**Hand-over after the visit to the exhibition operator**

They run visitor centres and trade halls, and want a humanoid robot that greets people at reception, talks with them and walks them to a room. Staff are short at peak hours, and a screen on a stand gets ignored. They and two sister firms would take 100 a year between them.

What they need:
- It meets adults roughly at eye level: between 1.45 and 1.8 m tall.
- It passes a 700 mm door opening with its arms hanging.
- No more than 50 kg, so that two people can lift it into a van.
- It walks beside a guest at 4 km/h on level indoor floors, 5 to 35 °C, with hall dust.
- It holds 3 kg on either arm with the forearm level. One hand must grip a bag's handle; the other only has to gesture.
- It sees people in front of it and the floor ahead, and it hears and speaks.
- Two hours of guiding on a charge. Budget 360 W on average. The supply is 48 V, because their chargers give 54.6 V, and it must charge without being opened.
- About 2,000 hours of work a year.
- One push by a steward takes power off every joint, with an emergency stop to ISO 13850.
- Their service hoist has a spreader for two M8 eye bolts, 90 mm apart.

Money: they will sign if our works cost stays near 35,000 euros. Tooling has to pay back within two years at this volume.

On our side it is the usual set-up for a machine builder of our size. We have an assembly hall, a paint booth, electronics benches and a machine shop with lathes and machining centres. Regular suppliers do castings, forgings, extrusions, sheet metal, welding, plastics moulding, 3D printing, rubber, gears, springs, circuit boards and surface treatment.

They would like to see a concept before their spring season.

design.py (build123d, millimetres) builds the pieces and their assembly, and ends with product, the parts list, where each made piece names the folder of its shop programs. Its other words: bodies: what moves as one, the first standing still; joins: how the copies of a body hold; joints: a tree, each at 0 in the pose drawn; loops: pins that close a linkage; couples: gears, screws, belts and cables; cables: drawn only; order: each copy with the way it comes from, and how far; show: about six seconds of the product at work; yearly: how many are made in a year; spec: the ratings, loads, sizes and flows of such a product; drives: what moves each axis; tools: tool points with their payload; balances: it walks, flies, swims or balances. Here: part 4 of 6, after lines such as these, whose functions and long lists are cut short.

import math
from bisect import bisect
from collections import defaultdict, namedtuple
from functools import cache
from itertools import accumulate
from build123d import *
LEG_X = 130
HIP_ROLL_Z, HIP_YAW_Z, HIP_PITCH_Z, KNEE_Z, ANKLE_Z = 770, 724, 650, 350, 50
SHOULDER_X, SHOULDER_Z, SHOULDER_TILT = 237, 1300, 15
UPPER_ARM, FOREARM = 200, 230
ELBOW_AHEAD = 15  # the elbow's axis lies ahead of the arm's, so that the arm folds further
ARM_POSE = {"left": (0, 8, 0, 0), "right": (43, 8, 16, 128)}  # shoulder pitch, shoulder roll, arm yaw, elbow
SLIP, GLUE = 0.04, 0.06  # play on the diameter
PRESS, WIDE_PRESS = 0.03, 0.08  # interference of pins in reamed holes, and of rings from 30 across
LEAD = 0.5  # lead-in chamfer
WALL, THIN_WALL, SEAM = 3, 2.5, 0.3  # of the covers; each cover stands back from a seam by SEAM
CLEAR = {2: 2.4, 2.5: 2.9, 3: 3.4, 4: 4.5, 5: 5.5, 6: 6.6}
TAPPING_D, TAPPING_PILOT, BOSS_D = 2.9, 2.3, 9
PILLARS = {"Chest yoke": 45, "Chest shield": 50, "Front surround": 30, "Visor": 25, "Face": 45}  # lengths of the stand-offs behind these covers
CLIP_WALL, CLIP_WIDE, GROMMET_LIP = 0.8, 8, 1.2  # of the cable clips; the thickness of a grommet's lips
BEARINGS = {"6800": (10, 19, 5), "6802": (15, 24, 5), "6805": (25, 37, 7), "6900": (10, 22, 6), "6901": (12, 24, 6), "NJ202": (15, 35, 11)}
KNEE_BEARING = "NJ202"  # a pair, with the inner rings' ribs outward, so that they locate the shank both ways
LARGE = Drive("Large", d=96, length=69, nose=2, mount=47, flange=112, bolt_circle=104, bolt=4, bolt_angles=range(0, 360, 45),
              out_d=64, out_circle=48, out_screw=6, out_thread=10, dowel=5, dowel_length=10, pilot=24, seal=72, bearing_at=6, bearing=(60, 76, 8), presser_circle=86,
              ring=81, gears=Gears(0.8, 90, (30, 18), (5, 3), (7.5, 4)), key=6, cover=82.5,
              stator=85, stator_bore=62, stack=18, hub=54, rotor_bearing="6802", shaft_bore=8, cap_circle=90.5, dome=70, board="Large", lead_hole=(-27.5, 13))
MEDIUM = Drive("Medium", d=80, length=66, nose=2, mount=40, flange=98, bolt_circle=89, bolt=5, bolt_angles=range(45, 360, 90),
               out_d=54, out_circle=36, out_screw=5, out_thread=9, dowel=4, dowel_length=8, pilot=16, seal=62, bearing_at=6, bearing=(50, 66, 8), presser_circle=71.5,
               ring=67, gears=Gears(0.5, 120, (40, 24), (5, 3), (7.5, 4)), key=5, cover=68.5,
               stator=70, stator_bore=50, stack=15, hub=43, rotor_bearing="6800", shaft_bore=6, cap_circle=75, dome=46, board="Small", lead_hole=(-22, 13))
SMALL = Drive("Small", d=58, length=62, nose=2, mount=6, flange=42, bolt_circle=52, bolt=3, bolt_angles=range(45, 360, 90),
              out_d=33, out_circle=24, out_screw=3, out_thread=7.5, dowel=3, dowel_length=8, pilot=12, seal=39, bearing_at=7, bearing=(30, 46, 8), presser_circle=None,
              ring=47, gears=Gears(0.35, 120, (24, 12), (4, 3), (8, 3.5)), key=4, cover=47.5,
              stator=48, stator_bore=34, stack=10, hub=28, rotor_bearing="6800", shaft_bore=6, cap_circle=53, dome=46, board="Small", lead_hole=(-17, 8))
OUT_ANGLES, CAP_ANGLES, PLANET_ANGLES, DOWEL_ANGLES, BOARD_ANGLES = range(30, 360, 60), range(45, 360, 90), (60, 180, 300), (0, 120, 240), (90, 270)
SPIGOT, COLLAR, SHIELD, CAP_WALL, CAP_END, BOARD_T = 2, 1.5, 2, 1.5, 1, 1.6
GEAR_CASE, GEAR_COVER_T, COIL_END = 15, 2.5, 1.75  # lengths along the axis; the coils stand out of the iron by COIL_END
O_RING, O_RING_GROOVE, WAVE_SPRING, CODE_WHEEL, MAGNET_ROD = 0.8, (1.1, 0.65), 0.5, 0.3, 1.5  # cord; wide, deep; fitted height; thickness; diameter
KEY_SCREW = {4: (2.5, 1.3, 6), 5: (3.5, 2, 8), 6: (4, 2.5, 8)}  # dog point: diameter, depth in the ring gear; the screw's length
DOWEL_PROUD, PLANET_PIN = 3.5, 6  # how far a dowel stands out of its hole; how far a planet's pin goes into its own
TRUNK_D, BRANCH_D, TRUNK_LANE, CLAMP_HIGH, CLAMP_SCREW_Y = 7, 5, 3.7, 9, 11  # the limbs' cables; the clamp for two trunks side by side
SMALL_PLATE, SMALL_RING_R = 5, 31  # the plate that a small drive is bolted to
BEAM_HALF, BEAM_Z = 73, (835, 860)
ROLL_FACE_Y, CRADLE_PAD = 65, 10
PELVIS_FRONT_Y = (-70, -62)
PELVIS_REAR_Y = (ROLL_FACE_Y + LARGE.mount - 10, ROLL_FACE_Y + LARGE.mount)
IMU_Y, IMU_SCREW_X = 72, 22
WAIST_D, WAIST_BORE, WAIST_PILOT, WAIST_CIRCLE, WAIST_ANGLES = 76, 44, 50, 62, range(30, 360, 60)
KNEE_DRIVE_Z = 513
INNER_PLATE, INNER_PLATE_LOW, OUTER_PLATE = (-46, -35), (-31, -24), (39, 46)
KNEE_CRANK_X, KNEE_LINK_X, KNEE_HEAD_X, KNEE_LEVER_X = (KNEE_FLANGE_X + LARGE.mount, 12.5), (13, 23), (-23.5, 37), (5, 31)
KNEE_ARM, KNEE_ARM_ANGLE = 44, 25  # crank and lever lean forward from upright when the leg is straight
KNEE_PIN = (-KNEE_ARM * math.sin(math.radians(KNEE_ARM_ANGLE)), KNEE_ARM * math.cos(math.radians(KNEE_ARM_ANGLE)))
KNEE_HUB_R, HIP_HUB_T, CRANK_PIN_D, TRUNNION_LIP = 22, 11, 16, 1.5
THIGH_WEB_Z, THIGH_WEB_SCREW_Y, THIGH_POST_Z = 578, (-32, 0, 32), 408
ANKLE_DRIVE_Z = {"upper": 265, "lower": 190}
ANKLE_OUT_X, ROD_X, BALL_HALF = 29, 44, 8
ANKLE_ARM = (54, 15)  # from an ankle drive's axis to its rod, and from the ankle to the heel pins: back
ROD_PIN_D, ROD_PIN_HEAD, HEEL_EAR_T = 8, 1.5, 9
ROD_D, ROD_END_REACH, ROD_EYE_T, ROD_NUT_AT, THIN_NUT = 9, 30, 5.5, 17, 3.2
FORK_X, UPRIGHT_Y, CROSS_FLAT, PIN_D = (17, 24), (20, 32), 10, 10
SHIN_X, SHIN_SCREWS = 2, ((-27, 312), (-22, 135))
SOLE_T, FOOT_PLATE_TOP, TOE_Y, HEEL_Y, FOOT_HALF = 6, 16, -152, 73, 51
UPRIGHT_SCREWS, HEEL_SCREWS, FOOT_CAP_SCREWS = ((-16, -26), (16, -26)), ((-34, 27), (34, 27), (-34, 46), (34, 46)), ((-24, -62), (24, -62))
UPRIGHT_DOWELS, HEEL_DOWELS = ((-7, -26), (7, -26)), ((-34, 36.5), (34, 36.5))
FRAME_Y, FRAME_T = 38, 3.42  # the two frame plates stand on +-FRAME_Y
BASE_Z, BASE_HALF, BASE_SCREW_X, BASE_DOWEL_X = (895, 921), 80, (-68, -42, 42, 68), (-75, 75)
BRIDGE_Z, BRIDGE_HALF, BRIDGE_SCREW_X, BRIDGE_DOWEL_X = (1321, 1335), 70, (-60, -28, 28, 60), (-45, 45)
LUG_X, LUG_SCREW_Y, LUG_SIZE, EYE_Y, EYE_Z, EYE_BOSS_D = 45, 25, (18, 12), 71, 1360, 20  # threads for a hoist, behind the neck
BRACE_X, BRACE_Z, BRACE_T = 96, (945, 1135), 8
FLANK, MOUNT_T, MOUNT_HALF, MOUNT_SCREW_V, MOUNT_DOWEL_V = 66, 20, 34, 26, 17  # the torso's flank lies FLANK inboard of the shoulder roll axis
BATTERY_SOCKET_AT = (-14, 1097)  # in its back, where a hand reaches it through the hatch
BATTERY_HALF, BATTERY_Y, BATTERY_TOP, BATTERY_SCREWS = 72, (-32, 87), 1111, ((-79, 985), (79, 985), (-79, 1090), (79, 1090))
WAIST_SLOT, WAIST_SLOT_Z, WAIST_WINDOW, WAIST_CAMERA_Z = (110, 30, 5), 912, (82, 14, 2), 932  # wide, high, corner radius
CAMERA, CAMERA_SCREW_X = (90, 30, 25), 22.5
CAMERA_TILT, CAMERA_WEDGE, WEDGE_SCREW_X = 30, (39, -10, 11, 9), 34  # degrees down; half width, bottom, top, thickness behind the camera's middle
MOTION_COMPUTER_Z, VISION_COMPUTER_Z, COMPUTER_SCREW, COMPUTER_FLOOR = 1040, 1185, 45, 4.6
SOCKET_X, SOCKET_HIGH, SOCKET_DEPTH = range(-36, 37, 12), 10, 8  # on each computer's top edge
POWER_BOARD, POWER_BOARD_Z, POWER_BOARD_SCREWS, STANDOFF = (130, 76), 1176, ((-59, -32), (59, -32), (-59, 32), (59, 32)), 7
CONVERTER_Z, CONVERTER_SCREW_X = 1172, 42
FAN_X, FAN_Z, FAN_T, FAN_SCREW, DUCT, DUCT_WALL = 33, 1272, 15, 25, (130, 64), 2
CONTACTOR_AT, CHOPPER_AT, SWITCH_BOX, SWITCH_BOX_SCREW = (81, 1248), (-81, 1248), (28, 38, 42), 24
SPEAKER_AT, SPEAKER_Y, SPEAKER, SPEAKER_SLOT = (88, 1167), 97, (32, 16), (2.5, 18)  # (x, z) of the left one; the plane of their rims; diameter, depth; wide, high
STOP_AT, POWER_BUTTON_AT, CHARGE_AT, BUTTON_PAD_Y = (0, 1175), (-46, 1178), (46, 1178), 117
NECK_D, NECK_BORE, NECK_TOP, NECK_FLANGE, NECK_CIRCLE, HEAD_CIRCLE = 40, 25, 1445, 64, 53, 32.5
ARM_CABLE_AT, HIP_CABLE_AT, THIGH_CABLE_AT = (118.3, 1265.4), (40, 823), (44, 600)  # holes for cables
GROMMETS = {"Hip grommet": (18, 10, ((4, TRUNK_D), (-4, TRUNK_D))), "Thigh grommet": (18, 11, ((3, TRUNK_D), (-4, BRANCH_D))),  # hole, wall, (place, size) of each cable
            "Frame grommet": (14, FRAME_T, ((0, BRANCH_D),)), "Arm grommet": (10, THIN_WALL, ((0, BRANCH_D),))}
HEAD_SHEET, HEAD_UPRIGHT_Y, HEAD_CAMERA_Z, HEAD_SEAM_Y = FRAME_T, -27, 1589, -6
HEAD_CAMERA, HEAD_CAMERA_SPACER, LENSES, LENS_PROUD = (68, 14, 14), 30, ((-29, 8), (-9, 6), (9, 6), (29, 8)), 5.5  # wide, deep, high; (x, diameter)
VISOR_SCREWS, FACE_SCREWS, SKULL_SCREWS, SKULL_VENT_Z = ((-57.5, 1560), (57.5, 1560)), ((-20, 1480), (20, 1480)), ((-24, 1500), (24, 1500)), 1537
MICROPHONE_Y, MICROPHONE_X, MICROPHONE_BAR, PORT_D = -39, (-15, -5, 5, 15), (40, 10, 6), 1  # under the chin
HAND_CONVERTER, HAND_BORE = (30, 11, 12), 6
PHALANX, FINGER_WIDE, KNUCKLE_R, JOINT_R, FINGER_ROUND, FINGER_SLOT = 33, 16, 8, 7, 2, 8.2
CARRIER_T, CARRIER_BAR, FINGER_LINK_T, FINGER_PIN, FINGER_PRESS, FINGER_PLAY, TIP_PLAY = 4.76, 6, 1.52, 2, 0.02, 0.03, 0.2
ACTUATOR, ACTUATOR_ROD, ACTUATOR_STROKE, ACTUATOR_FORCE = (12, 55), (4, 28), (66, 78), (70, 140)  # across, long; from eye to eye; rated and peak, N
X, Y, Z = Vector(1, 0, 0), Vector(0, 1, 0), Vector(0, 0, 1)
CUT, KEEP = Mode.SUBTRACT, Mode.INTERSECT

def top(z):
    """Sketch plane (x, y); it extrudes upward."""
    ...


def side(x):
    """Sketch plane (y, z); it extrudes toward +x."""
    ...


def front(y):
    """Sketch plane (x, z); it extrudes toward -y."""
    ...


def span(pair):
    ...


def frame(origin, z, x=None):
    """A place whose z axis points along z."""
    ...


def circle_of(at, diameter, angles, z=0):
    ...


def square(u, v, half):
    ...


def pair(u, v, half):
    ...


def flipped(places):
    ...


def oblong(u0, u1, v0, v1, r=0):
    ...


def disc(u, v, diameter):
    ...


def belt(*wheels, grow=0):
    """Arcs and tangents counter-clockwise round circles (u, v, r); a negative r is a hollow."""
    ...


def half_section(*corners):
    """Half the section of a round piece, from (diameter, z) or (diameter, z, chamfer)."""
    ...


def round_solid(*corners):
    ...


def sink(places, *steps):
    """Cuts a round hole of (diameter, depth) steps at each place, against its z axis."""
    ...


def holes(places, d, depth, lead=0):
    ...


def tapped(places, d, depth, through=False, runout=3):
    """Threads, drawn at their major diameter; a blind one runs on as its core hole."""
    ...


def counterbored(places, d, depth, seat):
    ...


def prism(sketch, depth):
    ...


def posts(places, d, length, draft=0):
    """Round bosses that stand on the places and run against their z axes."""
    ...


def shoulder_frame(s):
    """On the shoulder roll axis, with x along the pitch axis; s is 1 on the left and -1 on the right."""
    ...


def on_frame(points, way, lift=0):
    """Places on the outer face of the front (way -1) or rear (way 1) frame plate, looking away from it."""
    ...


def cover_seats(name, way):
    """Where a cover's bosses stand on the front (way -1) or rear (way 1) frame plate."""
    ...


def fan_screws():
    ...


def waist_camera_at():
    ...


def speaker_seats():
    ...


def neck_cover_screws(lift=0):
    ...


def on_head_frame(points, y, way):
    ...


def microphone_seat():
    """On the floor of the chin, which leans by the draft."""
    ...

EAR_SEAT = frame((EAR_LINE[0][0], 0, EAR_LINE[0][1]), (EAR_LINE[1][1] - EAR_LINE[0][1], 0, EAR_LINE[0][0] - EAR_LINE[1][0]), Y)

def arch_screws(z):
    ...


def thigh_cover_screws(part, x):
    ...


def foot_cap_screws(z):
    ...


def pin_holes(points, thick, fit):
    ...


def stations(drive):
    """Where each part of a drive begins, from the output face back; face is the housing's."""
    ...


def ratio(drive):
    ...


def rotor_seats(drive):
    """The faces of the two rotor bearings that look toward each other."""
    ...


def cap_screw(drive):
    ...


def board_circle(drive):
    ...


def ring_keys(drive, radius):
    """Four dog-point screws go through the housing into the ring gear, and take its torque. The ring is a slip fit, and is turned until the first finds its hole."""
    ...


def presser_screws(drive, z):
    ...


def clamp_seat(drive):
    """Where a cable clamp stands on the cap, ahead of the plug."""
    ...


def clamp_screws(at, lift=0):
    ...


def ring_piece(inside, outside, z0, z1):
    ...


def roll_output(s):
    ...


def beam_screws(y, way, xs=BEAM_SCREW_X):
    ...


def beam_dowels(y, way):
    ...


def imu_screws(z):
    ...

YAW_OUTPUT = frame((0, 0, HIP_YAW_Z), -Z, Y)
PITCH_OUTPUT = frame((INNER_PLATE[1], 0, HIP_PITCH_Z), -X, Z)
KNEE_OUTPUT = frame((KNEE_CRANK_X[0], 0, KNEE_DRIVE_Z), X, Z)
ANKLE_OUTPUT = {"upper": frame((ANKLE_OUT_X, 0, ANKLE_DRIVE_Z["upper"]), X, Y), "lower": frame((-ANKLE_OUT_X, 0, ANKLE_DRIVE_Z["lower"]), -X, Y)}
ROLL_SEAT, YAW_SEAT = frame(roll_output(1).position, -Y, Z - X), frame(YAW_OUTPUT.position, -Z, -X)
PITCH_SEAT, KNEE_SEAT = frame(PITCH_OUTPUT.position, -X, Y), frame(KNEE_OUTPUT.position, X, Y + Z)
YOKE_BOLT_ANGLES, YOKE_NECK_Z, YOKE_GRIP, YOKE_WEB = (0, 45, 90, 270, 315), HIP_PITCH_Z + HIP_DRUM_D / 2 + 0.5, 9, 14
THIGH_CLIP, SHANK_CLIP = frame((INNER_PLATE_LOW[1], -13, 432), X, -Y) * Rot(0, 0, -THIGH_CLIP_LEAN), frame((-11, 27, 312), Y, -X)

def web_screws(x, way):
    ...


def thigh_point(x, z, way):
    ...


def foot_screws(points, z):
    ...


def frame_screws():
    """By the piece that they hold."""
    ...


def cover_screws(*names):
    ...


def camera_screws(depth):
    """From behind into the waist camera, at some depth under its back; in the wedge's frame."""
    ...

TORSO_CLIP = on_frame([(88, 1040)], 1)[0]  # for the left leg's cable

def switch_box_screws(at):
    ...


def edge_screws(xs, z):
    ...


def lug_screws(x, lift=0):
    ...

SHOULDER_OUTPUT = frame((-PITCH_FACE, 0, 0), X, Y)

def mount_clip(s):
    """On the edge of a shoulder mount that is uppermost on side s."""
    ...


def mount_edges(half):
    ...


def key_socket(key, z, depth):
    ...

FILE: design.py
def key_screw(d):
    """A set screw whose dog point ends on z = 0."""
    dog, deep, length = KEY_SCREW[d]
    with BuildPart() as piece:
        revolve(half_section((0, 0), (dog, 0, 0.2), (dog, deep + 0.2), (d, deep + 0.2), (d, length), (0, length)))
        key_socket(d / 2, length, 2)
    return piece.part


def wave_spring(bearing):
    """It presses on a bearing's outer ring. Drawn flat, at its fitted height."""
    outside = BEARINGS[bearing][1]
    return ring_piece(outside - 3.6, outside - 0.4, 0, WAVE_SPRING)


def code_wheel(drive):
    return ring_piece(drive.shaft_bore, 2 * code_track(drive) + 3, 0, CODE_WHEEL)


def code_track(drive):
    return BEARINGS[drive.rotor_bearing][0] / 2 + 0.5


def hexagon(across, z0, z1, bore):
    with BuildPart() as nut:
        with BuildSketch(top(z0)):
            RegularPolygon(across / 2, 6, major_radius=False)
            Circle(bore / 2, mode=CUT)
        extrude(amount=z1 - z0)
    return nut.part


def pillar(length):
    """A stand-off: a thread in its end at z = 0, and a stud below its other end."""
    with BuildPart() as part:
        add(hexagon(5.5, -length, 0, 3))
        add(ring_piece(0, 3, -length - 6, -7))
    return part.part


def rod_end():
    """The eye's axis is x; the threaded shank points to -z."""
    with BuildPart() as eye:
        extrude(side(-ROD_EYE_T / 2) * disc(0, 0, 21), ROD_EYE_T)
        revolve(half_section((0, -8.5), (5.8, -8.5), (5.8, -12), (6, -12), (6, -ROD_END_REACH, LEAD), (0, -ROD_END_REACH)))
        Sphere(7.55, mode=CUT, rotation=(0, 90, 0))
    return eye.part


def rod_end_ball():
    """A neck on each side lets it tilt; the collars beyond spread the screw's clamping force."""
    with BuildPart() as ball:
        Sphere(7.5)
        half = [(11, BALL_HALF), (11, BALL_HALF - 0.6), (9.4, BALL_HALF - 1.2)]
        revolve(half_section((0, BALL_HALF), *half, *((d, -z) for d, z in reversed(half)), (0, -BALL_HALF)))
        Cylinder(ROD_PIN_D / 2 + 0.01, 2 * BALL_HALF + 2, mode=CUT)
        extrude(disc(0, 0, 20), BALL_HALF, both=True, mode=KEEP)
    return ball.part


def bush(pin, length):
    return ring_piece(pin + SLIP, pin + 2 + SLIP, 0, length)


def clip_eye(d):
    """The middle of the cable in a clip whose screw stands on the origin."""
    return Vector(d / 2 + CLIP_WALL + 3.5, 0, d / 2 + CLIP_WALL)


def cable_clip(d):
    eye = clip_eye(d)
    with BuildPart() as clip:
        extrude(front(CLIP_WIDE / 2) * (disc(eye.X, eye.Z, d + 2 * CLIP_WALL) + oblong(-4, eye.X, 0, 2 * CLIP_WALL) - disc(eye.X, eye.Z, d)), CLIP_WIDE)
        holes([Pos(0, 0, 2 * CLIP_WALL)], CLEAR[3], 2 * CLIP_WALL)
    return clip.part


def cable_clamp():
    """A bar that presses two cables, which run along x, onto what it is screwed to."""
    with BuildPart() as bar:
        extrude(oblong(-3, 3, -CLAMP_SCREW_Y - 3, CLAMP_SCREW_Y + 3, 2), CLAMP_HIGH)
        extrude(side(-3) * oblong(-TRUNK_LANE - TRUNK_D / 2, TRUNK_LANE + TRUNK_D / 2, -TRUNK_D, TRUNK_D, TRUNK_D / 2), 6, mode=CUT)
        holes(clamp_screws(Pos(), CLAMP_HIGH), CLEAR[2.5], CLAMP_HIGH)
    return bar.part


def cable_tie(d):
    """Round a piece of diameter d and the elbow's cable, which lies toward +x."""
    loop = ((0, 0, d / 2), (d / 2 + 2.1, 0, 2))
    with BuildPart() as tie:
        extrude(belt(*loop, grow=1) - belt(*loop), 1.8, both=True)
    return tie.part


def grommet(name):
    """The wall's near face is z = 0."""
    (hole, wall, cables), thick = GROMMETS[name], GROMMET_LIP
    lip, waist = round(1.14 * hole, 1), hole + WIDE_PRESS
    with BuildPart() as plug:
        revolve(half_section((0, thick), (lip, thick, LEAD), (lip, 0), (waist, 0), (waist, -wall), (lip, -wall), (lip, -wall - thick, LEAD), (0, -wall - thick)))
        for x, d in cables:
            holes([Pos(x, 0, thick)], d, wall + 2 * thick)
    return plug.part


def actuator_case():
    """Its clevis is pinned at the origin, and its rod points along y."""
    (across, long), (d, rod), (short, full) = ACTUATOR, ACTUATOR_ROD, ACTUATOR_STROKE
    with BuildPart() as case:
        extrude(front(long) * oblong(-across / 2, across / 2, -across / 2, across / 2, 2), long - 5)
        extrude(belt((0, 0, 3), (0, 6, 3)), FINGER_SLOT / 2, both=True)
        extrude(oblong(-4, 4, -4, 5), CARRIER_T / 2 + 0.1, both=True, mode=CUT)
        pin_holes([Vector()], FINGER_SLOT, FINGER_PLAY)
        sink([frame((0, long, 0), Y)], (d + SLIP, 0), (d + SLIP, long - full + rod - 2), (d + 2 + SLIP, long - full + rod - 2), (d + 2 + SLIP, long - short + rod))
    return case.part


def actuator_rod():
    """Its eye lies at the origin."""
    d, long = ACTUATOR_ROD
    with BuildPart() as rod:
        add(frame((0, 0, 0), -Y) * round_solid((0, 1.5), (d, 1.5), (d, long - 2), (d + 2, long - 2), (d + 2, long), (0, long)))
        extrude(disc(0, 0, 5.6), FINGER_SLOT / 2 - 0.1, both=True)
        pin_holes([Vector()], FINGER_SLOT, FINGER_PLAY)
    return rod.part


def hand_converter():
    wide, deep, high = HAND_CONVERTER
    with BuildPart() as module:
        extrude(oblong(-wide / 2, wide / 2, -deep / 2, deep / 2, 1), high)
    return module.part


def battery():
    with BuildPart() as pack:
        extrude(front(BATTERY_Y[1]) * oblong(-BATTERY_HALF, BATTERY_HALF, BASE_Z[1], BATTERY_TOP, 6), span(BATTERY_Y))
        for x, z in BATTERY_SCREWS:
            extrude(front(FRAME_Y + FRAME_T + 3) * oblong(*sorted((x + math.copysign(6, x), x / 2)), z - 9, z + 9, 4), 3)  # ears
        extrude(front(BATTERY_Y[1]) * oblong(-45, 45, 1060, 1085, 10), 16, mode=CUT)  # grip
        extrude(front(BATTERY_Y[1]) * Pos(*BATTERY_SOCKET_AT) * oblong(-13, 13, -6, 6, 2), SOCKET_DEPTH, mode=CUT)  # socket
        holes(on_frame(BATTERY_SCREWS, 1, 3), CLEAR[3], 3)
    return pack.part


def computer(high):
    """A cased computer with a finned lid and a fan; it stands on z = 0, and its screws go down wells in its corners."""
    with BuildPart() as case:
        extrude(oblong(-52, 52, -52, 52, 6), high)
        with GridLocations(8, 0, 11, 1):
            add(prism(top(high) * oblong(-2, 2, -53, 53), -7), mode=CUT)
        holes([Pos(0, 0, high)], 46, 9)
        add(posts([Pos(0, 0, high - 1)], 22, 8))
        for x in SOCKET_X:
            extrude(front(52) * oblong(x - 5, x + 5, SOCKET_HIGH - 4, SOCKET_HIGH + 4), SOCKET_DEPTH, mode=CUT)
        counterbored([Pos(x, y, high) for x, y in square(0, 0, COMPUTER_SCREW)], 3, high, high - COMPUTER_FLOOR)
    return case.part


def depth_camera():
    """It looks along +z; its back, with two threads, lies on z = 0."""
    wide, deep, high = CAMERA
    with BuildPart() as camera:
        extrude(oblong(-wide / 2, wide / 2, -high / 2, high / 2, 12), deep)
        chamfer(camera.faces().sort_by(Axis.Z)[-1].edges(), 4)
        for x, d in LENSES:
            holes([Pos(x, 0, deep)], d, 1)
        tapped(flipped([Pos(x, 0, 0) for x, y in pair(0, 0, CAMERA_SCREW_X)]), 3, 6)
    return camera.part


def head_camera():
    """A bare module whose lenses stand out; it lies like the cased camera."""
    wide, deep, high = HEAD_CAMERA
    with BuildPart() as camera:
        extrude(oblong(-wide / 2, wide / 2, -high / 2, high / 2, high / 2), deep)
        for x, d in LENSES:
            extrude(top(deep) * disc(x, 0, d), LENS_PROUD)
            holes([Pos(x, 0, deep + LENS_PROUD)], d - 2, 0.5)
        tapped(flipped([Pos(x, 0, 0) for x, y in pair(0, 0, CAMERA_SCREW_X)]), 3, 8)
    return camera.part


def microphone_bar():
    """Its gasket lies on z = 0."""
    wide, high, thick = MICROPHONE_BAR
    with BuildPart() as bar:
        extrude(oblong(-wide / 2, wide / 2, -high / 2, high / 2, 4), thick)
        holes(flipped([Pos(x, 0, 0) for x in MICROPHONE_X]), PORT_D, 1)
    return bar.part


def switch_box():
    """A case with two ears, on z = 0."""
    wide, long, high = SWITCH_BOX
    with BuildPart() as case:
        extrude(oblong(-wide / 2, wide / 2, -long / 2, long / 2, 2), high)
        chamfer(case.faces().sort_by(Axis.Z)[-1].edges(), 1)
        extrude(oblong(-6, 6, -SWITCH_BOX_SCREW - 4.5, SWITCH_BOX_SCREW + 4.5, 4), 3)
        holes([Pos(0, s * SWITCH_BOX_SCREW, 3) for s in (1, -1)], CLEAR[3], 3)
    return case.part


def boxed_unit(wide, deep, high, screw_x, threaded):
    """A small cased unit on z = 0, with two threads underneath or two holes right through."""
    with BuildPart() as unit:
        extrude(oblong(-wide / 2, wide / 2, -deep / 2, deep / 2, 4), high)
        chamfer(unit.faces().sort_by(Axis.Z)[-1].edges(), 1)
        places = flipped([Pos(x, 0, 0) for x, y in pair(0, 0, screw_x)])
        tapped(places, 3, 7) if threaded else holes(places, CLEAR[3], high)
    return unit.part


def fan():
    with BuildPart() as case:
        extrude(oblong(-30, 30, -30, 30, 4) - disc(0, 0, 57), FAN_T)
        extrude(disc(0, 0, 24), FAN_T - 1)
        with Locations((0, 0, 7)), PolarLocations(20, 7):
            Box(18, 13, 1, rotation=(35, 0, 0))
        holes([Pos(x, y, FAN_T) for x, y in square(0, 0, FAN_SCREW)], CLEAR[3], FAN_T)
    return case.part


def speaker():
    """In a closed can; its rim lies on z = 0."""
    d, deep = SPEAKER
    with BuildPart() as unit:
        revolve(half_section((0, 2), (10, 3.5), (d - 5, 1), (d - 5, 0), (d, 0), (d, deep, 1), (0, deep)))
    return unit.part


def panel_button(barrel, head, high, depth):
    """A panel button or socket; the panel's face is z = 0."""
    with BuildPart() as button:
        revolve(half_section((0, high), (head, high, 2), (head, high / 2), (barrel + 3, high / 2), (barrel + 3, 0), (barrel, 0), (barrel, -depth), (0, -depth)))
    return button.part


# ================================================================ Where each copy goes, and in which order
PLACES, BODIES, BOUGHT = defaultdict(list), defaultdict(list, torso=[]), {}
ORDER, JOINS, JOINTS, LOOPS, COUPLES, DRIVES, TOOLS, SEATS = [], [], [], [], [], [], [], {}
STANDARDS = {"Screw": "ISO4762", "Sunk screw": "ISO10642", "Button screw": "ISO7380"}
SIDES = {"left": 1, "right": -1}


def xyz(vector):
    return [round(v, 4) for v in Vector(vector)]


def axis_of(at):
    return Plane(at).z_dir


def sided(s, at, shift=0):
    """A place drawn for the left side, moved out by shift, on side s."""
    plane = Plane(at)
    origin, x, z = (Vector(s * v.X, v.Y, v.Z) for v in (plane.origin + X * shift, plane.x_dir, plane.z_dir))
    return frame(origin, z, x)


def copy_of(piece, body, at):
    PLACES[piece].append(at)
    BODIES[body].append(name := f"{piece}-{len(PLACES[piece])}")
    return name


def step(steps, names, way, travel):
    steps.append({"put": names, "from": xyz(way), "travel": travel} if steps else {"put": names})


def put(steps, piece, body, at, way=None, travel=20, **joins):
    """One copy, which comes from way (else along its own z axis); press= or glue= names what it is joined to."""
    step(steps, [name := copy_of(piece, body, at)], way or axis_of(at), travel)
    JOINS.extend([name, other, how] for how, other in joins.items())
    return name


def put_group(steps, name, group, way, travel):
    ORDER.append({"group": name, "steps": group})
    step(steps, ["@" + name], way, travel)


def fasten(steps, body, kind, d, length, places):
    """Screws into metal go in with medium thread locker"""
    piece = f"{kind} {d}x{length}" if kind == "Tapping screw" else f"{kind} M{d}x{length}"
    BOUGHT[piece] = {"bought": f"TAPPING {d}x{length}" if kind == "Tapping screw" else f"{STANDARDS[kind]} M{d}x{length}", "finish": "blackened steel"}
    ways = defaultdict(list)
    for at in places:
        ways[tuple(xyz(axis_of(at)))].append(copy_of(piece, body, at))
    for way, names in ways.items():
        step(steps, names, way, length + 1)


def tapping(steps, body, length, places):
    fasten(steps, body, "Tapping screw", TAPPING_D, length, places)


def put_dowels(steps, size, body, places, seat):
    for at in places:
        put(steps, f"{size.name} dowel", body, at * Pos(0, 0, DOWEL_PROUD - size.dowel_length), travel=10, press=seat)


def doweled(piece, at, places):
    """The steps that press small dowels into a piece of the torso's frame."""
    steps = []
    put_dowels(steps, SMALL, "torso", places, put(steps, piece, "torso", at))
    return steps


def stand_off(steps, cover, places):
    """The stand-offs are screwed into a cover's bosses before it is fitted."""
    step(steps, [copy_of(f"Stand-off {PILLARS[cover]}", "torso", at) for at in places], axis_of(places[0]), 8)


def retain(steps, body, at, washer="Washer M6", thick=1.6, screw=6):
    """A washer and a button screw on the end of a pin."""
    put(steps, washer, body, at)
    fasten(steps, body, "Button screw", screw, 10, [at * Pos(0, 0, thick)])


def clip(steps, body, at, d):
    put(steps, f"Cable clip {d}", body, at, travel=10)
    fasten(steps, body, "Screw", 3, 5, [at * Pos(0, 0, 2 * CLIP_WALL)])


def tie(steps, body, at, d, around):
    steps.append({"put": [name := copy_of(f"Cable tie {d}", body, at)], "in_place": "tied"})
    JOINS.append([name, around, "tie"])


def last(piece):
    return f"{piece}-{len(PLACES[piece])}"


def put_bearing(steps, name, at, outer_body, inner_body, travel=15, seat=None, shaft=None):
    """at: the middle of the face that looks the way the bearing comes from."""
    place = at * Pos(0, 0, -BEARINGS[name][2])
    rings = [copy_of(f"Bearing {name} {ring}", body, place) for ring, body in (("outer", outer_body), ("inner", inner_body))]
    step(steps, rings, axis_of(at), travel)
    JOINS.extend([ring, other, "press"] for ring, other in zip(rings, (seat, shaft)) if other)
    return rings


def hinge(name, on, moves, at, axis, limits=None, **more):
    JOINTS.append({"name": name, "type": "hinge", "on": on, "moves": moves, "at": list(at.position), "axis": list(axis), **({"range": list(limits)} if limits else {}), **more})


def close_drive(steps, drive, body, at, lift=0):
    fasten(steps, body, "Screw", cap_screw(drive), 12, flipped(circle_of(at, drive.cap_circle, CAP_ANGLES, stations(drive).board - lift)))


def build_drive(drive, joint, fixed, moving, at, axis, out=None, trunnion=None, closed=True, clamp=False):
    """The steps that build one drive. at places its housing and out its output; axis is that of the joint it turns. trunnion: (bearing, place) on its cap."""
    steps, size, z, out, rotor = [], drive.name, stations(drive), out or at, joint + " rotor"
    ahead, behind, width, back = axis_of(at), -axis_of(at), BEARINGS[drive.rotor_bearing][2], Rot(180, 0, 0)
    housing = put(steps, f"{size} housing", fixed, at)
    put(steps, f"{size} ring gear", fixed, at, behind, 40)
    for place in ring_keys(drive, drive.ring / 2 - KEY_SCREW[drive.key][1]):
        put(steps, f"{size} key screw", fixed, at * place, travel=12)

    output_steps = []
    flange = put(output_steps, f"{size} output flange", moving, out)
    outer, inner = copy_of(f"{size} output bearing outer", fixed, at), copy_of(f"{size} output bearing inner", moving, out)
    step(output_steps, [outer, inner], ahead, 20)
    JOINS.extend(([inner, flange, "press"], [outer, housing, "press"]))
    put(output_steps, f"{size} seal sleeve", moving, out, ahead, 12, press=flange)
    for place in circle_of(out, drive.out_circle, DOWEL_ANGLES, DOWEL_PROUD - drive.dowel_length):
        put(output_steps, f"{size} dowel", moving, place, travel=12, press=flange)
    carrier = put(output_steps, f"{size} planet carrier", moving, out, behind, 10, press=flange)
    put_group(steps, joint + " output", output_steps, ahead, 55)
    presser = put(steps, f"{size} presser flange", fixed, at, ahead, 15, **({"press": outer} if drive is SMALL else {}))
    if drive is not SMALL:
        fasten(steps, fixed, "Sunk screw", 3, 10, [at * p for p in presser_screws(drive, -drive.nose)])
    put(steps, f"{size} shaft seal", fixed, at, ahead, 10, press=presser)

    rotor_steps, shaft_steps, (front_seat, rear_seat) = [], [], rotor_seats(drive)
    cover = put(rotor_steps, f"{size} gear cover", fixed, at)
    put(rotor_steps, f"{size} O-ring", fixed, at * Pos(0, 0, z.cover - GEAR_COVER_T / 2), behind, 10)
    front_rings = put_bearing(rotor_steps, drive.rotor_bearing, at * Pos(0, 0, front_seat) * back, fixed, rotor, seat=cover)
    shaft = put(shaft_steps, f"{size} rotor shaft", rotor, at, press=front_rings[1])
    put_bearing(shaft_steps, drive.rotor_bearing, at * Pos(0, 0, rear_seat - width) * back, fixed, rotor, shaft=shaft)  # the bare shaft stands on the anvil
    put_group(rotor_steps, joint + " rotor shaft", shaft_steps, behind, 12)
    magnets = put(rotor_steps, f"{size} rotor", rotor, at, behind, 25, glue=shaft)
    sun = put(rotor_steps, f"{size} sun gear", rotor, at, ahead, 25, press=shaft)
    put_group(steps, joint + " rotor", rotor_steps, behind, 40)
    JOINS.append([cover, housing, "press"])

    core = put(steps, f"{size} stator", fixed, at, behind, 25, glue=housing)
    put(steps, f"{drive.rotor_bearing} wave spring", fixed, at * Pos(0, 0, z.shield + 1), behind, 10)
    put(steps, f"{size} end shield", fixed, at, behind, 15)
    put(steps, f"{drive.rotor_bearing} encoder ring", rotor, at * Pos(0, 0, z.shield + 0.5 - CODE_WHEEL), behind, 10, glue=shaft)
    put(steps, "Output magnet", moving, out * Pos(0, 0, z.shield), behind, 10, glue=carrier)
    put(steps, f"{drive.board} driver board", fixed, at * Pos(0, 0, z.board) * back, behind, 10)
    fasten(steps, fixed, "Screw", 2, 6, flipped(circle_of(at, board_circle(drive), BOARD_ANGLES, z.board - BOARD_T)))
    if trunnion:
        cap_steps = []
        put_bearing(cap_steps, *trunnion, moving, fixed, shaft=put(cap_steps, f"{size} trunnion cap", fixed, at))  # the bare cap stands on the anvil
        put_group(steps, joint + " cap", cap_steps, behind, 15)
    else:
        put(steps, f"{size} cap", fixed, at, behind, 15)
    if closed:
        close_drive(steps, drive, fixed, at, BOARD_T * clamp)
    if clamp:
        put(steps, "Cable clamp", fixed, at * clamp_seat(drive), travel=15)
        fasten(steps, fixed, "Screw", 2.5, 12, clamp_screws(at * clamp_seat(drive), CLAMP_HIGH))
    hinge(rotor, fixed, rotor, at, axis)
    SEATS[joint] = (drive, fixed, at)
    COUPLES.append({"follows": rotor, "drive": joint, "ratio": ratio(drive), "between": [sun, carrier], "unit": True})
    return steps, [core, magnets]


def bolt_drive(steps, drive, body, at, length=16, angles=None):
    if drive is SMALL:
        fasten(steps, body, "Sunk screw", drive.bolt, length, circle_of(at, drive.bolt_circle, drive.bolt_angles, SMALL_PLATE - drive.mount))
    else:
        fasten(steps, body, "Screw", drive.bolt, length, flipped(circle_of(at, drive.bolt_circle, angles or drive.bolt_angles, stations(drive).end)))


def bolt_output(steps, drive, body, at, grip, length, kind="Screw"):
    fasten(steps, body, kind, drive.out_screw, length, circle_of(at, drive.out_circle, OUT_ANGLES, grip))


# Rated torque of the motors and their peak at the drivers' current limit, N m, and what two planetary stages pass of it.
# Shear in the air gap, rated / peak, kPa: large 25 / 67, medium 23 / 71, small 20 / 39. Flank pressure at peak torque is under 1450 MPa in all six stages.
MOTOR_TORQUE, EFFICIENCY = {"Large": (2.6, 7), "Medium": (1.3, 4), "Small": (0.34, 0.68)}, 0.9


def rate(joint, drive, motor, speed, gain=1, **more):
    rated, peak = (round(t * ratio(drive) * EFFICIENCY * gain, 1) for t in MOTOR_TORQUE[drive.name])
    DRIVES.append({"joint": joint, "by": motor, "rated": rated, "peak": peak, "speed": speed, "brake": False, **more})


def build_foot(n, s):
    steps, foot, cross, at = [], f"{n} foot", f"{n} ankle cross", Pos(s * LEG_X, 0, 0)
    heel = put(steps, "Heel block", foot, at)
    for way in (1, -1):
        put(steps, "Heel pin", foot, at * frame((way * (ROD_X - BALL_HALF - HEEL_EAR_T), ANKLE_ARM[0], ANKLE_Z + ANKLE_ARM[1]), X * -way), travel=HEEL_EAR_T + 2 * BALL_HALF + 2, press=heel)
    journal = put(steps, "Ankle cross", cross, at * frame((0, 0, ANKLE_Z), Y), -Y, 15)
    toe = put(steps, "Toe upright", foot, at, -Y, 15)
    for way, seat, dowels in ((-1, toe, UPRIGHT_DOWELS), (1, heel, HEEL_DOWELS)):
        end = at * frame((0, way * (UPRIGHT_Y[0] + 1 + BEARINGS["6900"][2]), ANKLE_Z), Y * way)
        put_bearing(steps, "6900", end, foot, cross, 35, seat=seat, shaft=journal)
        retain(steps, cross, end)
        put_dowels(steps, MEDIUM, foot, [at * p for p in foot_screws(dowels, FOOT_PLATE_TOP)], seat)
    ankle, steps = steps, []
    plate = put(steps, "Foot plate", foot, at)
    put(steps, "Foot cap", foot, at, Z, 30)
    tapping(steps, foot, 13, [at * p for p in foot_cap_screws(SOLE_T + 6)])
    put_group(steps, f"{n} ankle", ankle, Z, 40)
    fasten(steps, foot, "Sunk screw", 5, 20, [at * p for p in foot_screws(HEEL_SCREWS + UPRIGHT_SCREWS, SOLE_T)])
    put(steps, "Sole", foot, at, -Z, 10, glue=plate)
    return steps


def build_rod(name, piece, low, high, foot, crank):
    """A rod with a rod end and a lock nut at each end."""
    steps, ends = [], (Pos(high), Pos(low) * Rot(180, 0, 0))
    for at, body in zip(ends, (crank, foot)):
        if body == foot:
            put(steps, "Lock nut M6", name, at * Pos(0, 0, -ROD_NUT_AT - THIN_NUT), -Z)
        step(steps, [copy_of("Rod end", name, at), copy_of("Rod end ball", body, at * Rot(0, 90, 0))], -Z, 20)
        if body == crank:
            put(steps, "Lock nut M6", name, at * Pos(0, 0, -ROD_NUT_AT - THIN_NUT), -Z)
            put(steps, piece, name, Pos(low + Z * (ROD_NUT_AT + THIN_NUT)), -Z)
    JOINTS.append({"name": name, "type": "ball", "on": crank, "moves": name, "at": xyz(high), "axis": [0, 0, 1]})
    LOOPS.append({"between": [name, foot], "type": "ball", "at": xyz(low), "axis": [1, 0, 0]})
    return steps


def build_lower_leg(n, s):
    steps, shank, link, foot, cross, out = [], f"{n} shank", f"{n} knee link", f"{n} foot", f"{n} ankle cross", X * s
    here, centre = lambda at: sided(s, at, LEG_X), Pos(s * LEG_X, 0, 0)
    frame_piece, motors = put(steps, f"{n.title()} shank", shank, centre), {}
    for which, seat in ANKLE_OUTPUT.items():
        at, crank = here(seat), f"{n} {which} ankle crank"
        arm = frame(at.position, axis_of(at), Vector(0, *ANKLE_ARM))
        hinge(crank, shank, crank, at, -X)
        group, motors[which] = build_drive(SMALL, crank, shank, crank, at, -X, arm * Rot(0, 0, 180))
        put_group(steps, crank + " drive", group, -axis_of(at), 60)
        bolt_drive(steps, SMALL, shank, at)
        group = []
        lever = put(group, "Ankle crank", crank, arm)
        put(group, "Crank pin", crank, arm * Pos(math.hypot(*ANKLE_ARM), 0, ROD_PIN_HEAD) * Rot(180, 0, 0), travel=25, press=lever)
        put_group(steps, crank, group, axis_of(arm), 20)
        bolt_output(steps, SMALL, crank, arm * Rot(0, 0, 180), ROD_X - BALL_HALF - ANKLE_OUT_X, 12, "Sunk screw")
    knee_rings = [put_bearing(steps, KNEE_BEARING, here(frame((x, 0, KNEE_Z), X * way)), shank, f"{n} thigh", seat=frame_piece)[1] for x, way in zip(KNEE_HEAD_X, (-1, 1))]

    link_steps, link_at = [], here(frame((KNEE_LINK_X[0], KNEE_PIN[0], KNEE_Z + KNEE_PIN[1]), X, Z))
    bar = put(link_steps, "Knee link", link, link_at)
    for piece, x in (("Lever bush", 0), ("Crank bush", KNEE_DRIVE_Z - KNEE_Z)):
        put(link_steps, piece, link, link_at * Pos(x, 0, 0), press=bar)
    put_group(steps, link, link_steps, Z, 30)
    put(steps, "Lever pin", shank, here(frame((KNEE_LEVER_X[1], KNEE_PIN[0], KNEE_Z + KNEE_PIN[1]), X)), travel=35)
    retain(steps, shank, here(frame((KNEE_LEVER_X[0], KNEE_PIN[0], KNEE_Z + KNEE_PIN[1]), -X)))
    clip(steps, shank, here(SHANK_CLIP), BRANCH_D)
    put(steps, "Shin cover", shank, Pos(s * (LEG_X + SHIN_X), 0, 0), -Y, 30)
    tapping(steps, shank, 16, [here(frame((SHIN_X, y + 6, z), Y)) for y, z in SHIN_SCREWS])

    put_group(steps, foot, build_foot(n, s), -Z, 40)
    for way in (1, -1):
        put(steps, "Cross spacer", cross, here(frame((way * CROSS_FLAT, 0, ANKLE_Z), X * way)))
        put_bearing(steps, "6900", here(frame((way * FORK_X[1], 0, ANKLE_Z), X * way)), shank, cross, seat=frame_piece)
    put(steps, "Ankle pin", cross, here(frame((FORK_X[1], 0, ANKLE_Z), X)), travel=55)
    retain(steps, cross, here(frame((-FORK_X[1], 0, ANKLE_Z), -X)))
    for which, piece, way in (("upper", "Long rod", 1), ("lower", "Short rod", -1)):
        low, high = (Vector(s * (LEG_X + way * ROD_X), ANKLE_ARM[0], z) for z in (ANKLE_Z + ANKLE_ARM[1], ANKLE_DRIVE_Z[which] + ANKLE_ARM[1]))
        rod, crank = f"{n} {piece.lower()}", f"{n} {which} ankle crank"
        put_group(steps, rod, build_rod(rod, piece, low, high, foot, crank), out * way, 20)
        for p, body in ((high, crank), (low, foot)):
            retain(steps, body, frame(p + out * (way * BALL_HALF), out * way), "Washer M5", 1, 5)
    ankle = centre * Pos(0, 0, ANKLE_Z)
    hinge(f"{n} ankle pitch", shank, cross, ankle, -X, (-40, 70))
    hinge(f"{n} ankle roll", cross, foot, ankle, -Y * s, (-25, 25))
    rate(f"{n} ankle pitch", SMALL, motors["upper"], 460, gain=2, **{"with": f"{n} ankle roll"})  # both rods pull together
    rate(f"{n} ankle roll", SMALL, motors["lower"], 460, gain=2 * ROD_X / ANKLE_ARM[0], **{"with": f"{n} ankle pitch"})  # one pulls, one pushes
    return steps, knee_rings


def build_hip_roll(steps, n, s):
    cradle, roll = f"{n} hip cradle", roll_output(s)
    hinge(f"{n} hip roll", "torso", cradle, roll, -Y * s, (-25, 45), after={f"{n} hip pitch": 60, f"{n} shoulder roll": 45})
    group, motor = build_drive(LARGE, f"{n} hip roll", "torso", cradle, sided(s, ROLL_SEAT), -Y * s, roll)
    put_group(steps, f"{n} hip roll drive", group, Y, 60)
    bolt_drive(steps, LARGE, "torso", roll, 18)
    rate(f"{n} hip roll", LARGE, motor, 570)
    put(steps, "Yaw cradle", cradle, Pos(s * LEG_X, 0, 0), -Y, 20)
    bolt_output(steps, LARGE, cradle, roll, CRADLE_PAD, 18)


def build_hip_yaw(steps, n, s):
    cradle, yoke, yaw = f"{n} hip cradle", f"{n} hip yoke", sided(s, YAW_SEAT, LEG_X)
    hinge(f"{n} hip yaw", cradle, yoke, yaw, Z * s, (-60, 60))
    group, motor = build_drive(MEDIUM, f"{n} hip yaw", cradle, yoke, yaw, Z * s, sided(s, Pos(), LEG_X) * YAW_OUTPUT, clamp=True)
    put_group(steps, f"{n} hip yaw drive", group, Z, 140)
    bolt_drive(steps, MEDIUM, cradle, yaw, 22)
    rate(f"{n} hip yaw", MEDIUM, motor, 570)


def build_leg(steps, n, s):
    yoke, thigh, shank, crank, link, out = f"{n} hip yoke", f"{n} thigh", f"{n} shank", f"{n} knee crank", f"{n} knee link", X * s
    here, centre = lambda at: sided(s, at, LEG_X), Pos(s * LEG_X, 0, 0)
    pitch, knee_drive = here(PITCH_OUTPUT), here(KNEE_OUTPUT)
    put(steps, "Pitch yoke", yoke, here(Pos()), -Z, 20)
    bolt_output(steps, MEDIUM, yoke, here(YAW_OUTPUT), YOKE_GRIP, 16)
    hinge(f"{n} hip pitch", yoke, thigh, pitch, -X, (-30, 100))
    trunnion = "6805", here(thigh_point(OUTER_PLATE[1] - TRUNNION_LIP, HIP_PITCH_Z, 1)[0])
    group, motor = build_drive(LARGE, f"{n} hip pitch", yoke, thigh, here(PITCH_SEAT), -X, pitch, trunnion, clamp=True)
    put_group(steps, f"{n} hip pitch drive", group, out, 70)
    bolt_drive(steps, LARGE, yoke, pitch, 16, YOKE_BOLT_ANGLES)
    put(steps, "Hip drum ring", yoke, pitch, press=last("Large presser flange"))
    put(steps, "Hip drum cap", yoke, here(PITCH_SEAT), out, 40, press=last("Large housing"))
    rate(f"{n} hip pitch", LARGE, motor, 690)

    inner = []
    plate = put(inner, f"{n.title()} inner thigh plate", thigh, centre)
    put(inner, "Thigh grommet", thigh, here(frame((INNER_PLATE[0], *THIGH_CABLE_AT), -X, Z - Y)), press=plate)
    clip(inner, thigh, here(THIGH_CLIP), BRANCH_D)
    arm = frame(knee_drive.position, out, Vector(0, *KNEE_PIN))
    hinge(f"{n} knee", thigh, shank, centre * Pos(0, 0, KNEE_Z), X, (0, 130))
    hinge(crank, thigh, crank, knee_drive, X)
    hinge(link, crank, link, arm * Pos(KNEE_ARM, 0, 0), X)
    LOOPS.append({"between": [link, shank], "at": xyz((s * (LEG_X + sum(KNEE_LINK_X) / 2), KNEE_PIN[0], KNEE_Z + KNEE_PIN[1])), "axis": [1, 0, 0]})
    group, motor = build_drive(LARGE, crank, thigh, crank, here(KNEE_SEAT), X, arm * Rot(0, 0, 180))
    put_group(inner, f"{n} knee drive", group, -out, 60)
    bolt_drive(inner, LARGE, thigh, knee_drive, 14)
    rate(f"{n} knee", LARGE, motor, 690)
    put(inner, "Knee crank", crank, arm)
    bolt_output(inner, LARGE, crank, arm * Rot(0, 0, 180), span(KNEE_CRANK_X), 16, "Sunk screw")
    put(inner, "Thigh web", thigh, here(Pos((INNER_PLATE[1] + OUTER_PLATE[0]) / 2, 0, THIGH_WEB_Z)), out)
    fasten(inner, thigh, "Sunk screw", 5, 20, [here(p) for p in web_screws(INNER_PLATE[0], -1)])
    put(inner, "Thigh post", thigh, here(thigh_point(INNER_PLATE_LOW[1], THIGH_POST_Z, 1)[0]))
    fasten(inner, thigh, "Sunk screw", 6, 20, [here(p) for p in thigh_point(INNER_PLATE_LOW[0], THIGH_POST_Z, -1)])
    put_group(steps, thigh, inner, -out, 80)
    put(steps, "Hip hub", thigh, pitch * Pos(0, 0, span(INNER_PLATE)))
    bolt_output(steps, LARGE, thigh, pitch, span(INNER_PLATE) + HIP_HUB_T, 30)

    group, knee_rings = build_lower_leg(n, s)
    put_group(steps, shank, group, out, 90)
    axle = put(steps, "Knee axle", thigh, here(frame((0, 0, KNEE_Z), X)), travel=70)
    JOINS.extend([axle, ring, "press"] for ring in knee_rings)
    fasten(steps, thigh, "Sunk screw", 6, 16, [here(p) for p in thigh_point(INNER_PLATE_LOW[0], KNEE_Z, -1)])
    retain(steps, crank, arm * Pos(KNEE_ARM, 0, KNEE_LINK_X[1] + 0.5 - KNEE_CRANK_X[0]), "Large washer M6", 2)
    outer = []
    plate = put(outer, f"{n.title()} outer thigh plate", thigh, centre, press=last("Bearing 6805 outer"))
    put(outer, "Journal bush", thigh, here(thigh_point(OUTER_PLATE[0], KNEE_DRIVE_Z, 1)[0]), -out, 10, press=plate)
    put_group(steps, f"{n} outer thigh", outer, out, 20)
    fasten(steps, thigh, "Sunk screw", 5, 16, [here(p) for p in web_screws(OUTER_PLATE[1], 1)])
    fasten(steps, thigh, "Sunk screw", 6, 16, [here(thigh_point(OUTER_PLATE[1], z, 1)[0]) for z in (THIGH_POST_Z, KNEE_Z)])
    for part, piece, way in (("front", "thigh cover", -Y), ("back", "thigh back", Y)):
        put(steps, f"{n.title()} {piece}", thigh, centre, way, 40)
        tapping(steps, thigh, 13, [here(p) for p in thigh_cover_screws(part, OUTER_PLATE[1] - 3)])

def build_pelvis(steps):
    home, floor = Pos(), BEAM_Z[1] - 6
    beam = put(steps, "Pelvis beam", "torso", home)
    put_dowels(steps, LARGE, "torso", beam_dowels(PELVIS_FRONT_Y[1], -1) + beam_dowels(PELVIS_REAR_Y[0], 1), beam)
    put(steps, "Inertial unit", "torso", frame((0, IMU_Y, floor), -Z))
    fasten(steps, "torso", "Screw", 3, 20, imu_screws(floor - 14))
    put(steps, "Pelvis rear plate", "torso", home, Y)
    fasten(steps, "torso", "Sunk screw", 5, 20, beam_screws(PELVIS_REAR_Y[1], 1))
    for x, z in pair(0, HIP_CABLE_AT[1], HIP_CABLE_AT[0]):
        put(steps, "Hip grommet", "torso", frame((x, PELVIS_REAR_Y[1], z), Y, Z), press=last("Pelvis rear plate"))
    for n, s in SIDES.items():
        build_hip_roll(steps, n, s)
    plate = put(steps, "Pelvis front plate", "torso", home, -Y)
    fasten(steps, "torso", "Sunk screw", 5, 16, beam_screws(PELVIS_FRONT_Y[0], -1))
    for k, (n, s) in enumerate(SIDES.items(), 1):
        at, group = frame((s * LEG_X, PELVIS_FRONT_Y[0], HIP_ROLL_Z), -Y), []
        pin = put(group, "Cradle pin", f"{n} hip cradle", at, press=f"Yaw cradle-{k}")
        put_bearing(group, "6901", at * Pos(0, 0, -BEARINGS["6901"][2]) * Rot(180, 0, 0), "torso", f"{n} hip cradle", 25, seat=plate, shaft=pin)
        put_group(steps, f"{n} cradle pin", group, -Y, 25)  # an anvil stands behind the cradle's lug, where the yaw drive goes next
    for n, s in SIDES.items():
        build_hip_yaw(steps, n, s)
    for n, s in SIDES.items():
        build_leg(steps, n, s)
    cover = []
    band = put(cover, "Pelvis top cover", "torso", home)
    put(cover, "Pelvis arch", "torso", home, -Y, glue=band)
    put_group(steps, "pelvis cover", cover, -Y, 190)
    tapping(steps, "torso", 16, arch_screws(floor))
    put(steps, "Waist post", "torso", Pos(0, 0, BEAM_Z[1]))
    put_group(steps, "torso base", doweled("Torso base", home, edge_screws(BASE_DOWEL_X, BASE_Z[0] + 8)), Z, 20)
    fasten(steps, "torso", "Screw", 6, 55, circle_of(home, WAIST_CIRCLE, WAIST_ANGLES, BASE_Z[0] + 10))


def arm_frames(n, s):
    """Fork, upper arm, turning part and forearm, as the robot stands."""
    pitch, roll, yaw, elbow = ARM_POSE[n]
    fork = shoulder_frame(s) * Rot(-pitch, 0, 0)
    upper = fork * Rot(0, s * (SHOULDER_TILT - roll), 0)
    spool = upper * Rot(0, 0, s * yaw)
    return fork * Rot(0, 90 - 90 * s, 0), upper, spool, spool * Pos(0, -ELBOW_AHEAD, -UPPER_ARM) * Rot(-elbow, 0, 0)


def plate_place(way):
    return frame((0, way * FRAME_Y + (way > 0) * FRAME_T, 0), -Y)


def build_torso(steps):
    home, body, group, screws = Pos(), "torso", [], frame_screws()
    put(group, "Front frame plate", body, plate_place(-1))
    for piece, z in (("Motion computer", MOTION_COMPUTER_Z), ("Vision computer", VISION_COMPUTER_Z)):
        put(group, piece, body, frame((0, -FRAME_Y - FRAME_T, z), -Y))
        fasten(group, body, "Screw", 3, 8, on_frame(square(0, z, COMPUTER_SCREW), -1, COMPUTER_FLOOR))
    camera, seat = [], on_frame([(0, WAIST_CAMERA_Z)], -1)[0]
    put(camera, "Camera wedge", body, seat)
    put(camera, "Depth camera", body, waist_camera_at())
    fasten(camera, body, "Screw", 3, 8, [seat * p for p in camera_screws(3)])
    put_group(group, "waist camera", camera, -Y, 20)
    fasten(group, body, "Button screw", 3, 8, flipped(on_frame(pair(0, WAIST_CAMERA_Z, WEDGE_SCREW_X), -1, -FRAME_T)))
    put_group(steps, "front frame", group, -Y, 30)
    fasten(steps, body, "Screw", 4, 12, on_frame(screws["base"], -1))
    put_group(steps, "bridge", doweled("Shoulder bridge", home, edge_screws(BRIDGE_DOWEL_X, sum(BRIDGE_Z) / 2)), Y, 20)
    fasten(steps, body, "Screw", 4, 12, on_frame(screws["bridge"], -1))
    for n, s in SIDES.items():
        put(steps, "Torso brace", body, frame((s * BRACE_X - BRACE_T / 2, 0, sum(BRACE_Z) / 2), X, Y), Y)
        fasten(steps, body, "Screw", 4, 12, on_frame(screws[f"{n} brace"], -1))
    for n, s in SIDES.items():
        mount, (pitch, *_) = shoulder_frame(s) * Rot(0, 90 - 90 * s, 0), ARM_POSE[n]
        group = doweled("Shoulder mount", mount, [mount * p for p in mount_edges(MOUNT_DOWEL_V)])
        clip(group, body, mount * mount_clip(s), BRANCH_D)
        at, axis = mount * SHOULDER_OUTPUT, -Plane(shoulder_frame(s)).x_dir
        hinge(f"{n} shoulder pitch", body, f"{n} shoulder", at, axis, (-170 - pitch, 170 - pitch))
        drive, motor = build_drive(SMALL, f"{n} shoulder pitch", body, f"{n} shoulder", at, axis, arm_frames(n, s)[0] * SHOULDER_OUTPUT)
        put_group(group, f"{n} shoulder pitch drive", drive, -axis_of(at), 30)
        bolt_drive(group, SMALL, body, at)
        rate(f"{n} shoulder pitch", SMALL, motor, 515)
        put_group(steps, f"{n} shoulder mount", group, Y, 90)
        fasten(steps, body, "Screw", 4, 12, on_frame(screws[f"{n} mount"], -1))
    put(steps, "Neck post", body, Pos(0, 0, BRIDGE_Z[1]))
    fasten(steps, body, "Screw", 4, 16, circle_of(home, NECK_CIRCLE, CAP_ANGLES, BRIDGE_Z[1] + 6))

    panel, group = [], []
    surround = put(panel, "Front surround", body, home)
    put(panel, "Waist bezel", body, home, -Y, 45, glue=surround)
    put(panel, "Chest shield", body, home, -Y, 130, glue=surround)
    for cover in ("Front surround", "Chest shield"):
        stand_off(panel, cover, cover_seats(cover, -1))
    put_group(steps, "front panel", panel, -Y, 130)
    put(group, "Chest yoke", body, home)
    stand_off(group, "Chest yoke", cover_seats("Chest yoke", -1))
    put_group(steps, "chest yoke", group, -Y, 130)
    fasten(steps, body, "Screw", 3, 8, flipped(on_frame(cover_screws("Chest yoke", "Chest shield", "Front surround"), -1, -FRAME_T)))

    group = []
    put(group, "Rear frame plate", body, plate_place(1))
    for at in on_frame(pair(0, ARM_CABLE_AT[1], ARM_CABLE_AT[0]), 1):
        put(group, "Frame grommet", body, at, press=last("Rear frame plate"))
    for s in SIDES.values():
        clip(group, body, sided(s, TORSO_CLIP), TRUNK_D)
    put(group, "Converter", body, frame((0, FRAME_Y, CONVERTER_Z), -Y))
    fasten(group, body, "Button screw", 3, 8, on_frame(pair(0, CONVERTER_Z, CONVERTER_SCREW_X), 1))
    board_screws = [(x, POWER_BOARD_Z + z) for x, z in POWER_BOARD_SCREWS]
    for at in on_frame(board_screws, 1):
        put(group, "Board spacer", body, at)
    put(group, "Power board", body, on_frame([(0, POWER_BOARD_Z)], 1, STANDOFF)[0])
    fasten(group, body, "Screw", 3, 12, on_frame(board_screws, 1, STANDOFF + BOARD_T))
    for at in on_frame(pair(0, FAN_Z, FAN_X), 1):
        put(group, "Fan", body, at)
    put(group, "Fan duct", body, home, Y)
    fasten(group, body, "Screw", 3, 20, on_frame(fan_screws(), 1, FAN_T + DUCT_WALL))
    for piece, at in (("Contactor", CONTACTOR_AT), ("Brake chopper", CHOPPER_AT)):
        put(group, piece, body, on_frame([at], 1)[0])
        fasten(group, body, "Screw", 3, 6, on_frame(switch_box_screws(at), 1, 3))
    put_group(steps, "rear frame", group, Y, 60)
    fasten(steps, body, "Screw", 4, 12, on_frame(sum(screws.values(), []), 1))
    for s in SIDES.values():
        put(steps, "Lifting lug", body, Pos(s * LUG_X, 0, 0))
        fasten(steps, body, "Screw", 6, 25, lug_screws(s * LUG_X, LUG_SIZE[1]))
    put(steps, "Neck cover", body, home, Z, 150)
    fasten(steps, body, "Screw", 3, 8, neck_cover_screws(WALL))

    group = []
    shell = put(group, "Back shell", body, home)
    for seat in speaker_seats():
        put(group, "Speaker", body, seat, glue=shell)
    for piece, nut, (x, z) in (("Stop button", "Ring nut M22", STOP_AT), ("Power button", "Ring nut M16", POWER_BUTTON_AT), ("Charging socket", "Ring nut M16", CHARGE_AT)):
        put(group, piece, body, frame((x, BUTTON_PAD_Y + 4, z), Y), travel=45)
        put(group, nut, body, frame((x, BUTTON_PAD_Y, z), -Y), travel=40)
    put_group(steps, "back shell", group, Y, 130)
    put(steps, "Back yoke", body, home, Y, 130)
    put(steps, "Battery", body, home, Y, 170)
    fasten(steps, body, "Screw", 3, 6, on_frame(BATTERY_SCREWS, 1, 3))
    put(steps, "Battery hatch", body, home, Y, 90)
    fasten(steps, body, "Screw", 3, 6, on_frame(cover_screws("Back yoke", "Back shell", "Battery hatch"), 1, WALL))


def build_head(steps):
    home, body, group, back = Pos(), "torso", [], HEAD_UPRIGHT_Y + HEAD_SHEET
    put(steps, "Head frame", body, home)
    fasten(steps, body, "Screw", 3, 8, circle_of(home, HEAD_CIRCLE, CAP_ANGLES, NECK_TOP + HEAD_SHEET))
    for at in on_head_frame(pair(0, HEAD_CAMERA_Z, CAMERA_SCREW_X), HEAD_UPRIGHT_Y, -1):
        put(steps, "Camera spacer", body, at)
    put(steps, "Head camera", body, frame((0, HEAD_UPRIGHT_Y - HEAD_CAMERA_SPACER, HEAD_CAMERA_Z), -Y))
    fasten(steps, body, "Screw", 3, 40, on_head_frame(pair(0, HEAD_CAMERA_Z, CAMERA_SCREW_X), back, 1))
    visor = put(group, "Visor", body, home)
    for piece in ("Face", "Forehead bezel"):
        put(group, piece, body, home, -Y, 40, glue=visor)
    put(group, "Microphone array", body, microphone_seat(), Y + Z, 70, glue=visor)
    for cover, points in (("Visor", VISOR_SCREWS), ("Face", FACE_SCREWS)):
        stand_off(group, cover, on_head_frame(points, HEAD_UPRIGHT_Y, 1))
    put_group(steps, "visor", group, -Y, 70)
    fasten(steps, body, "Screw", 3, 8, on_head_frame(VISOR_SCREWS + FACE_SCREWS, back, 1))
    skull = put(steps, "Skull", body, home, Y, 70)
    fasten(steps, body, "Screw", 3, 6, on_head_frame(SKULL_SCREWS, back + WALL, 1))
    for n, s in SIDES.items():
        put(steps, f"{n.title()} ear", body, sided(s, EAR_SEAT), glue=skull)


def right_arm(roll=0, yaw=0):
    return {"right shoulder pitch": 0, "right shoulder roll": roll, "right arm yaw": yaw, "right elbow": 0}
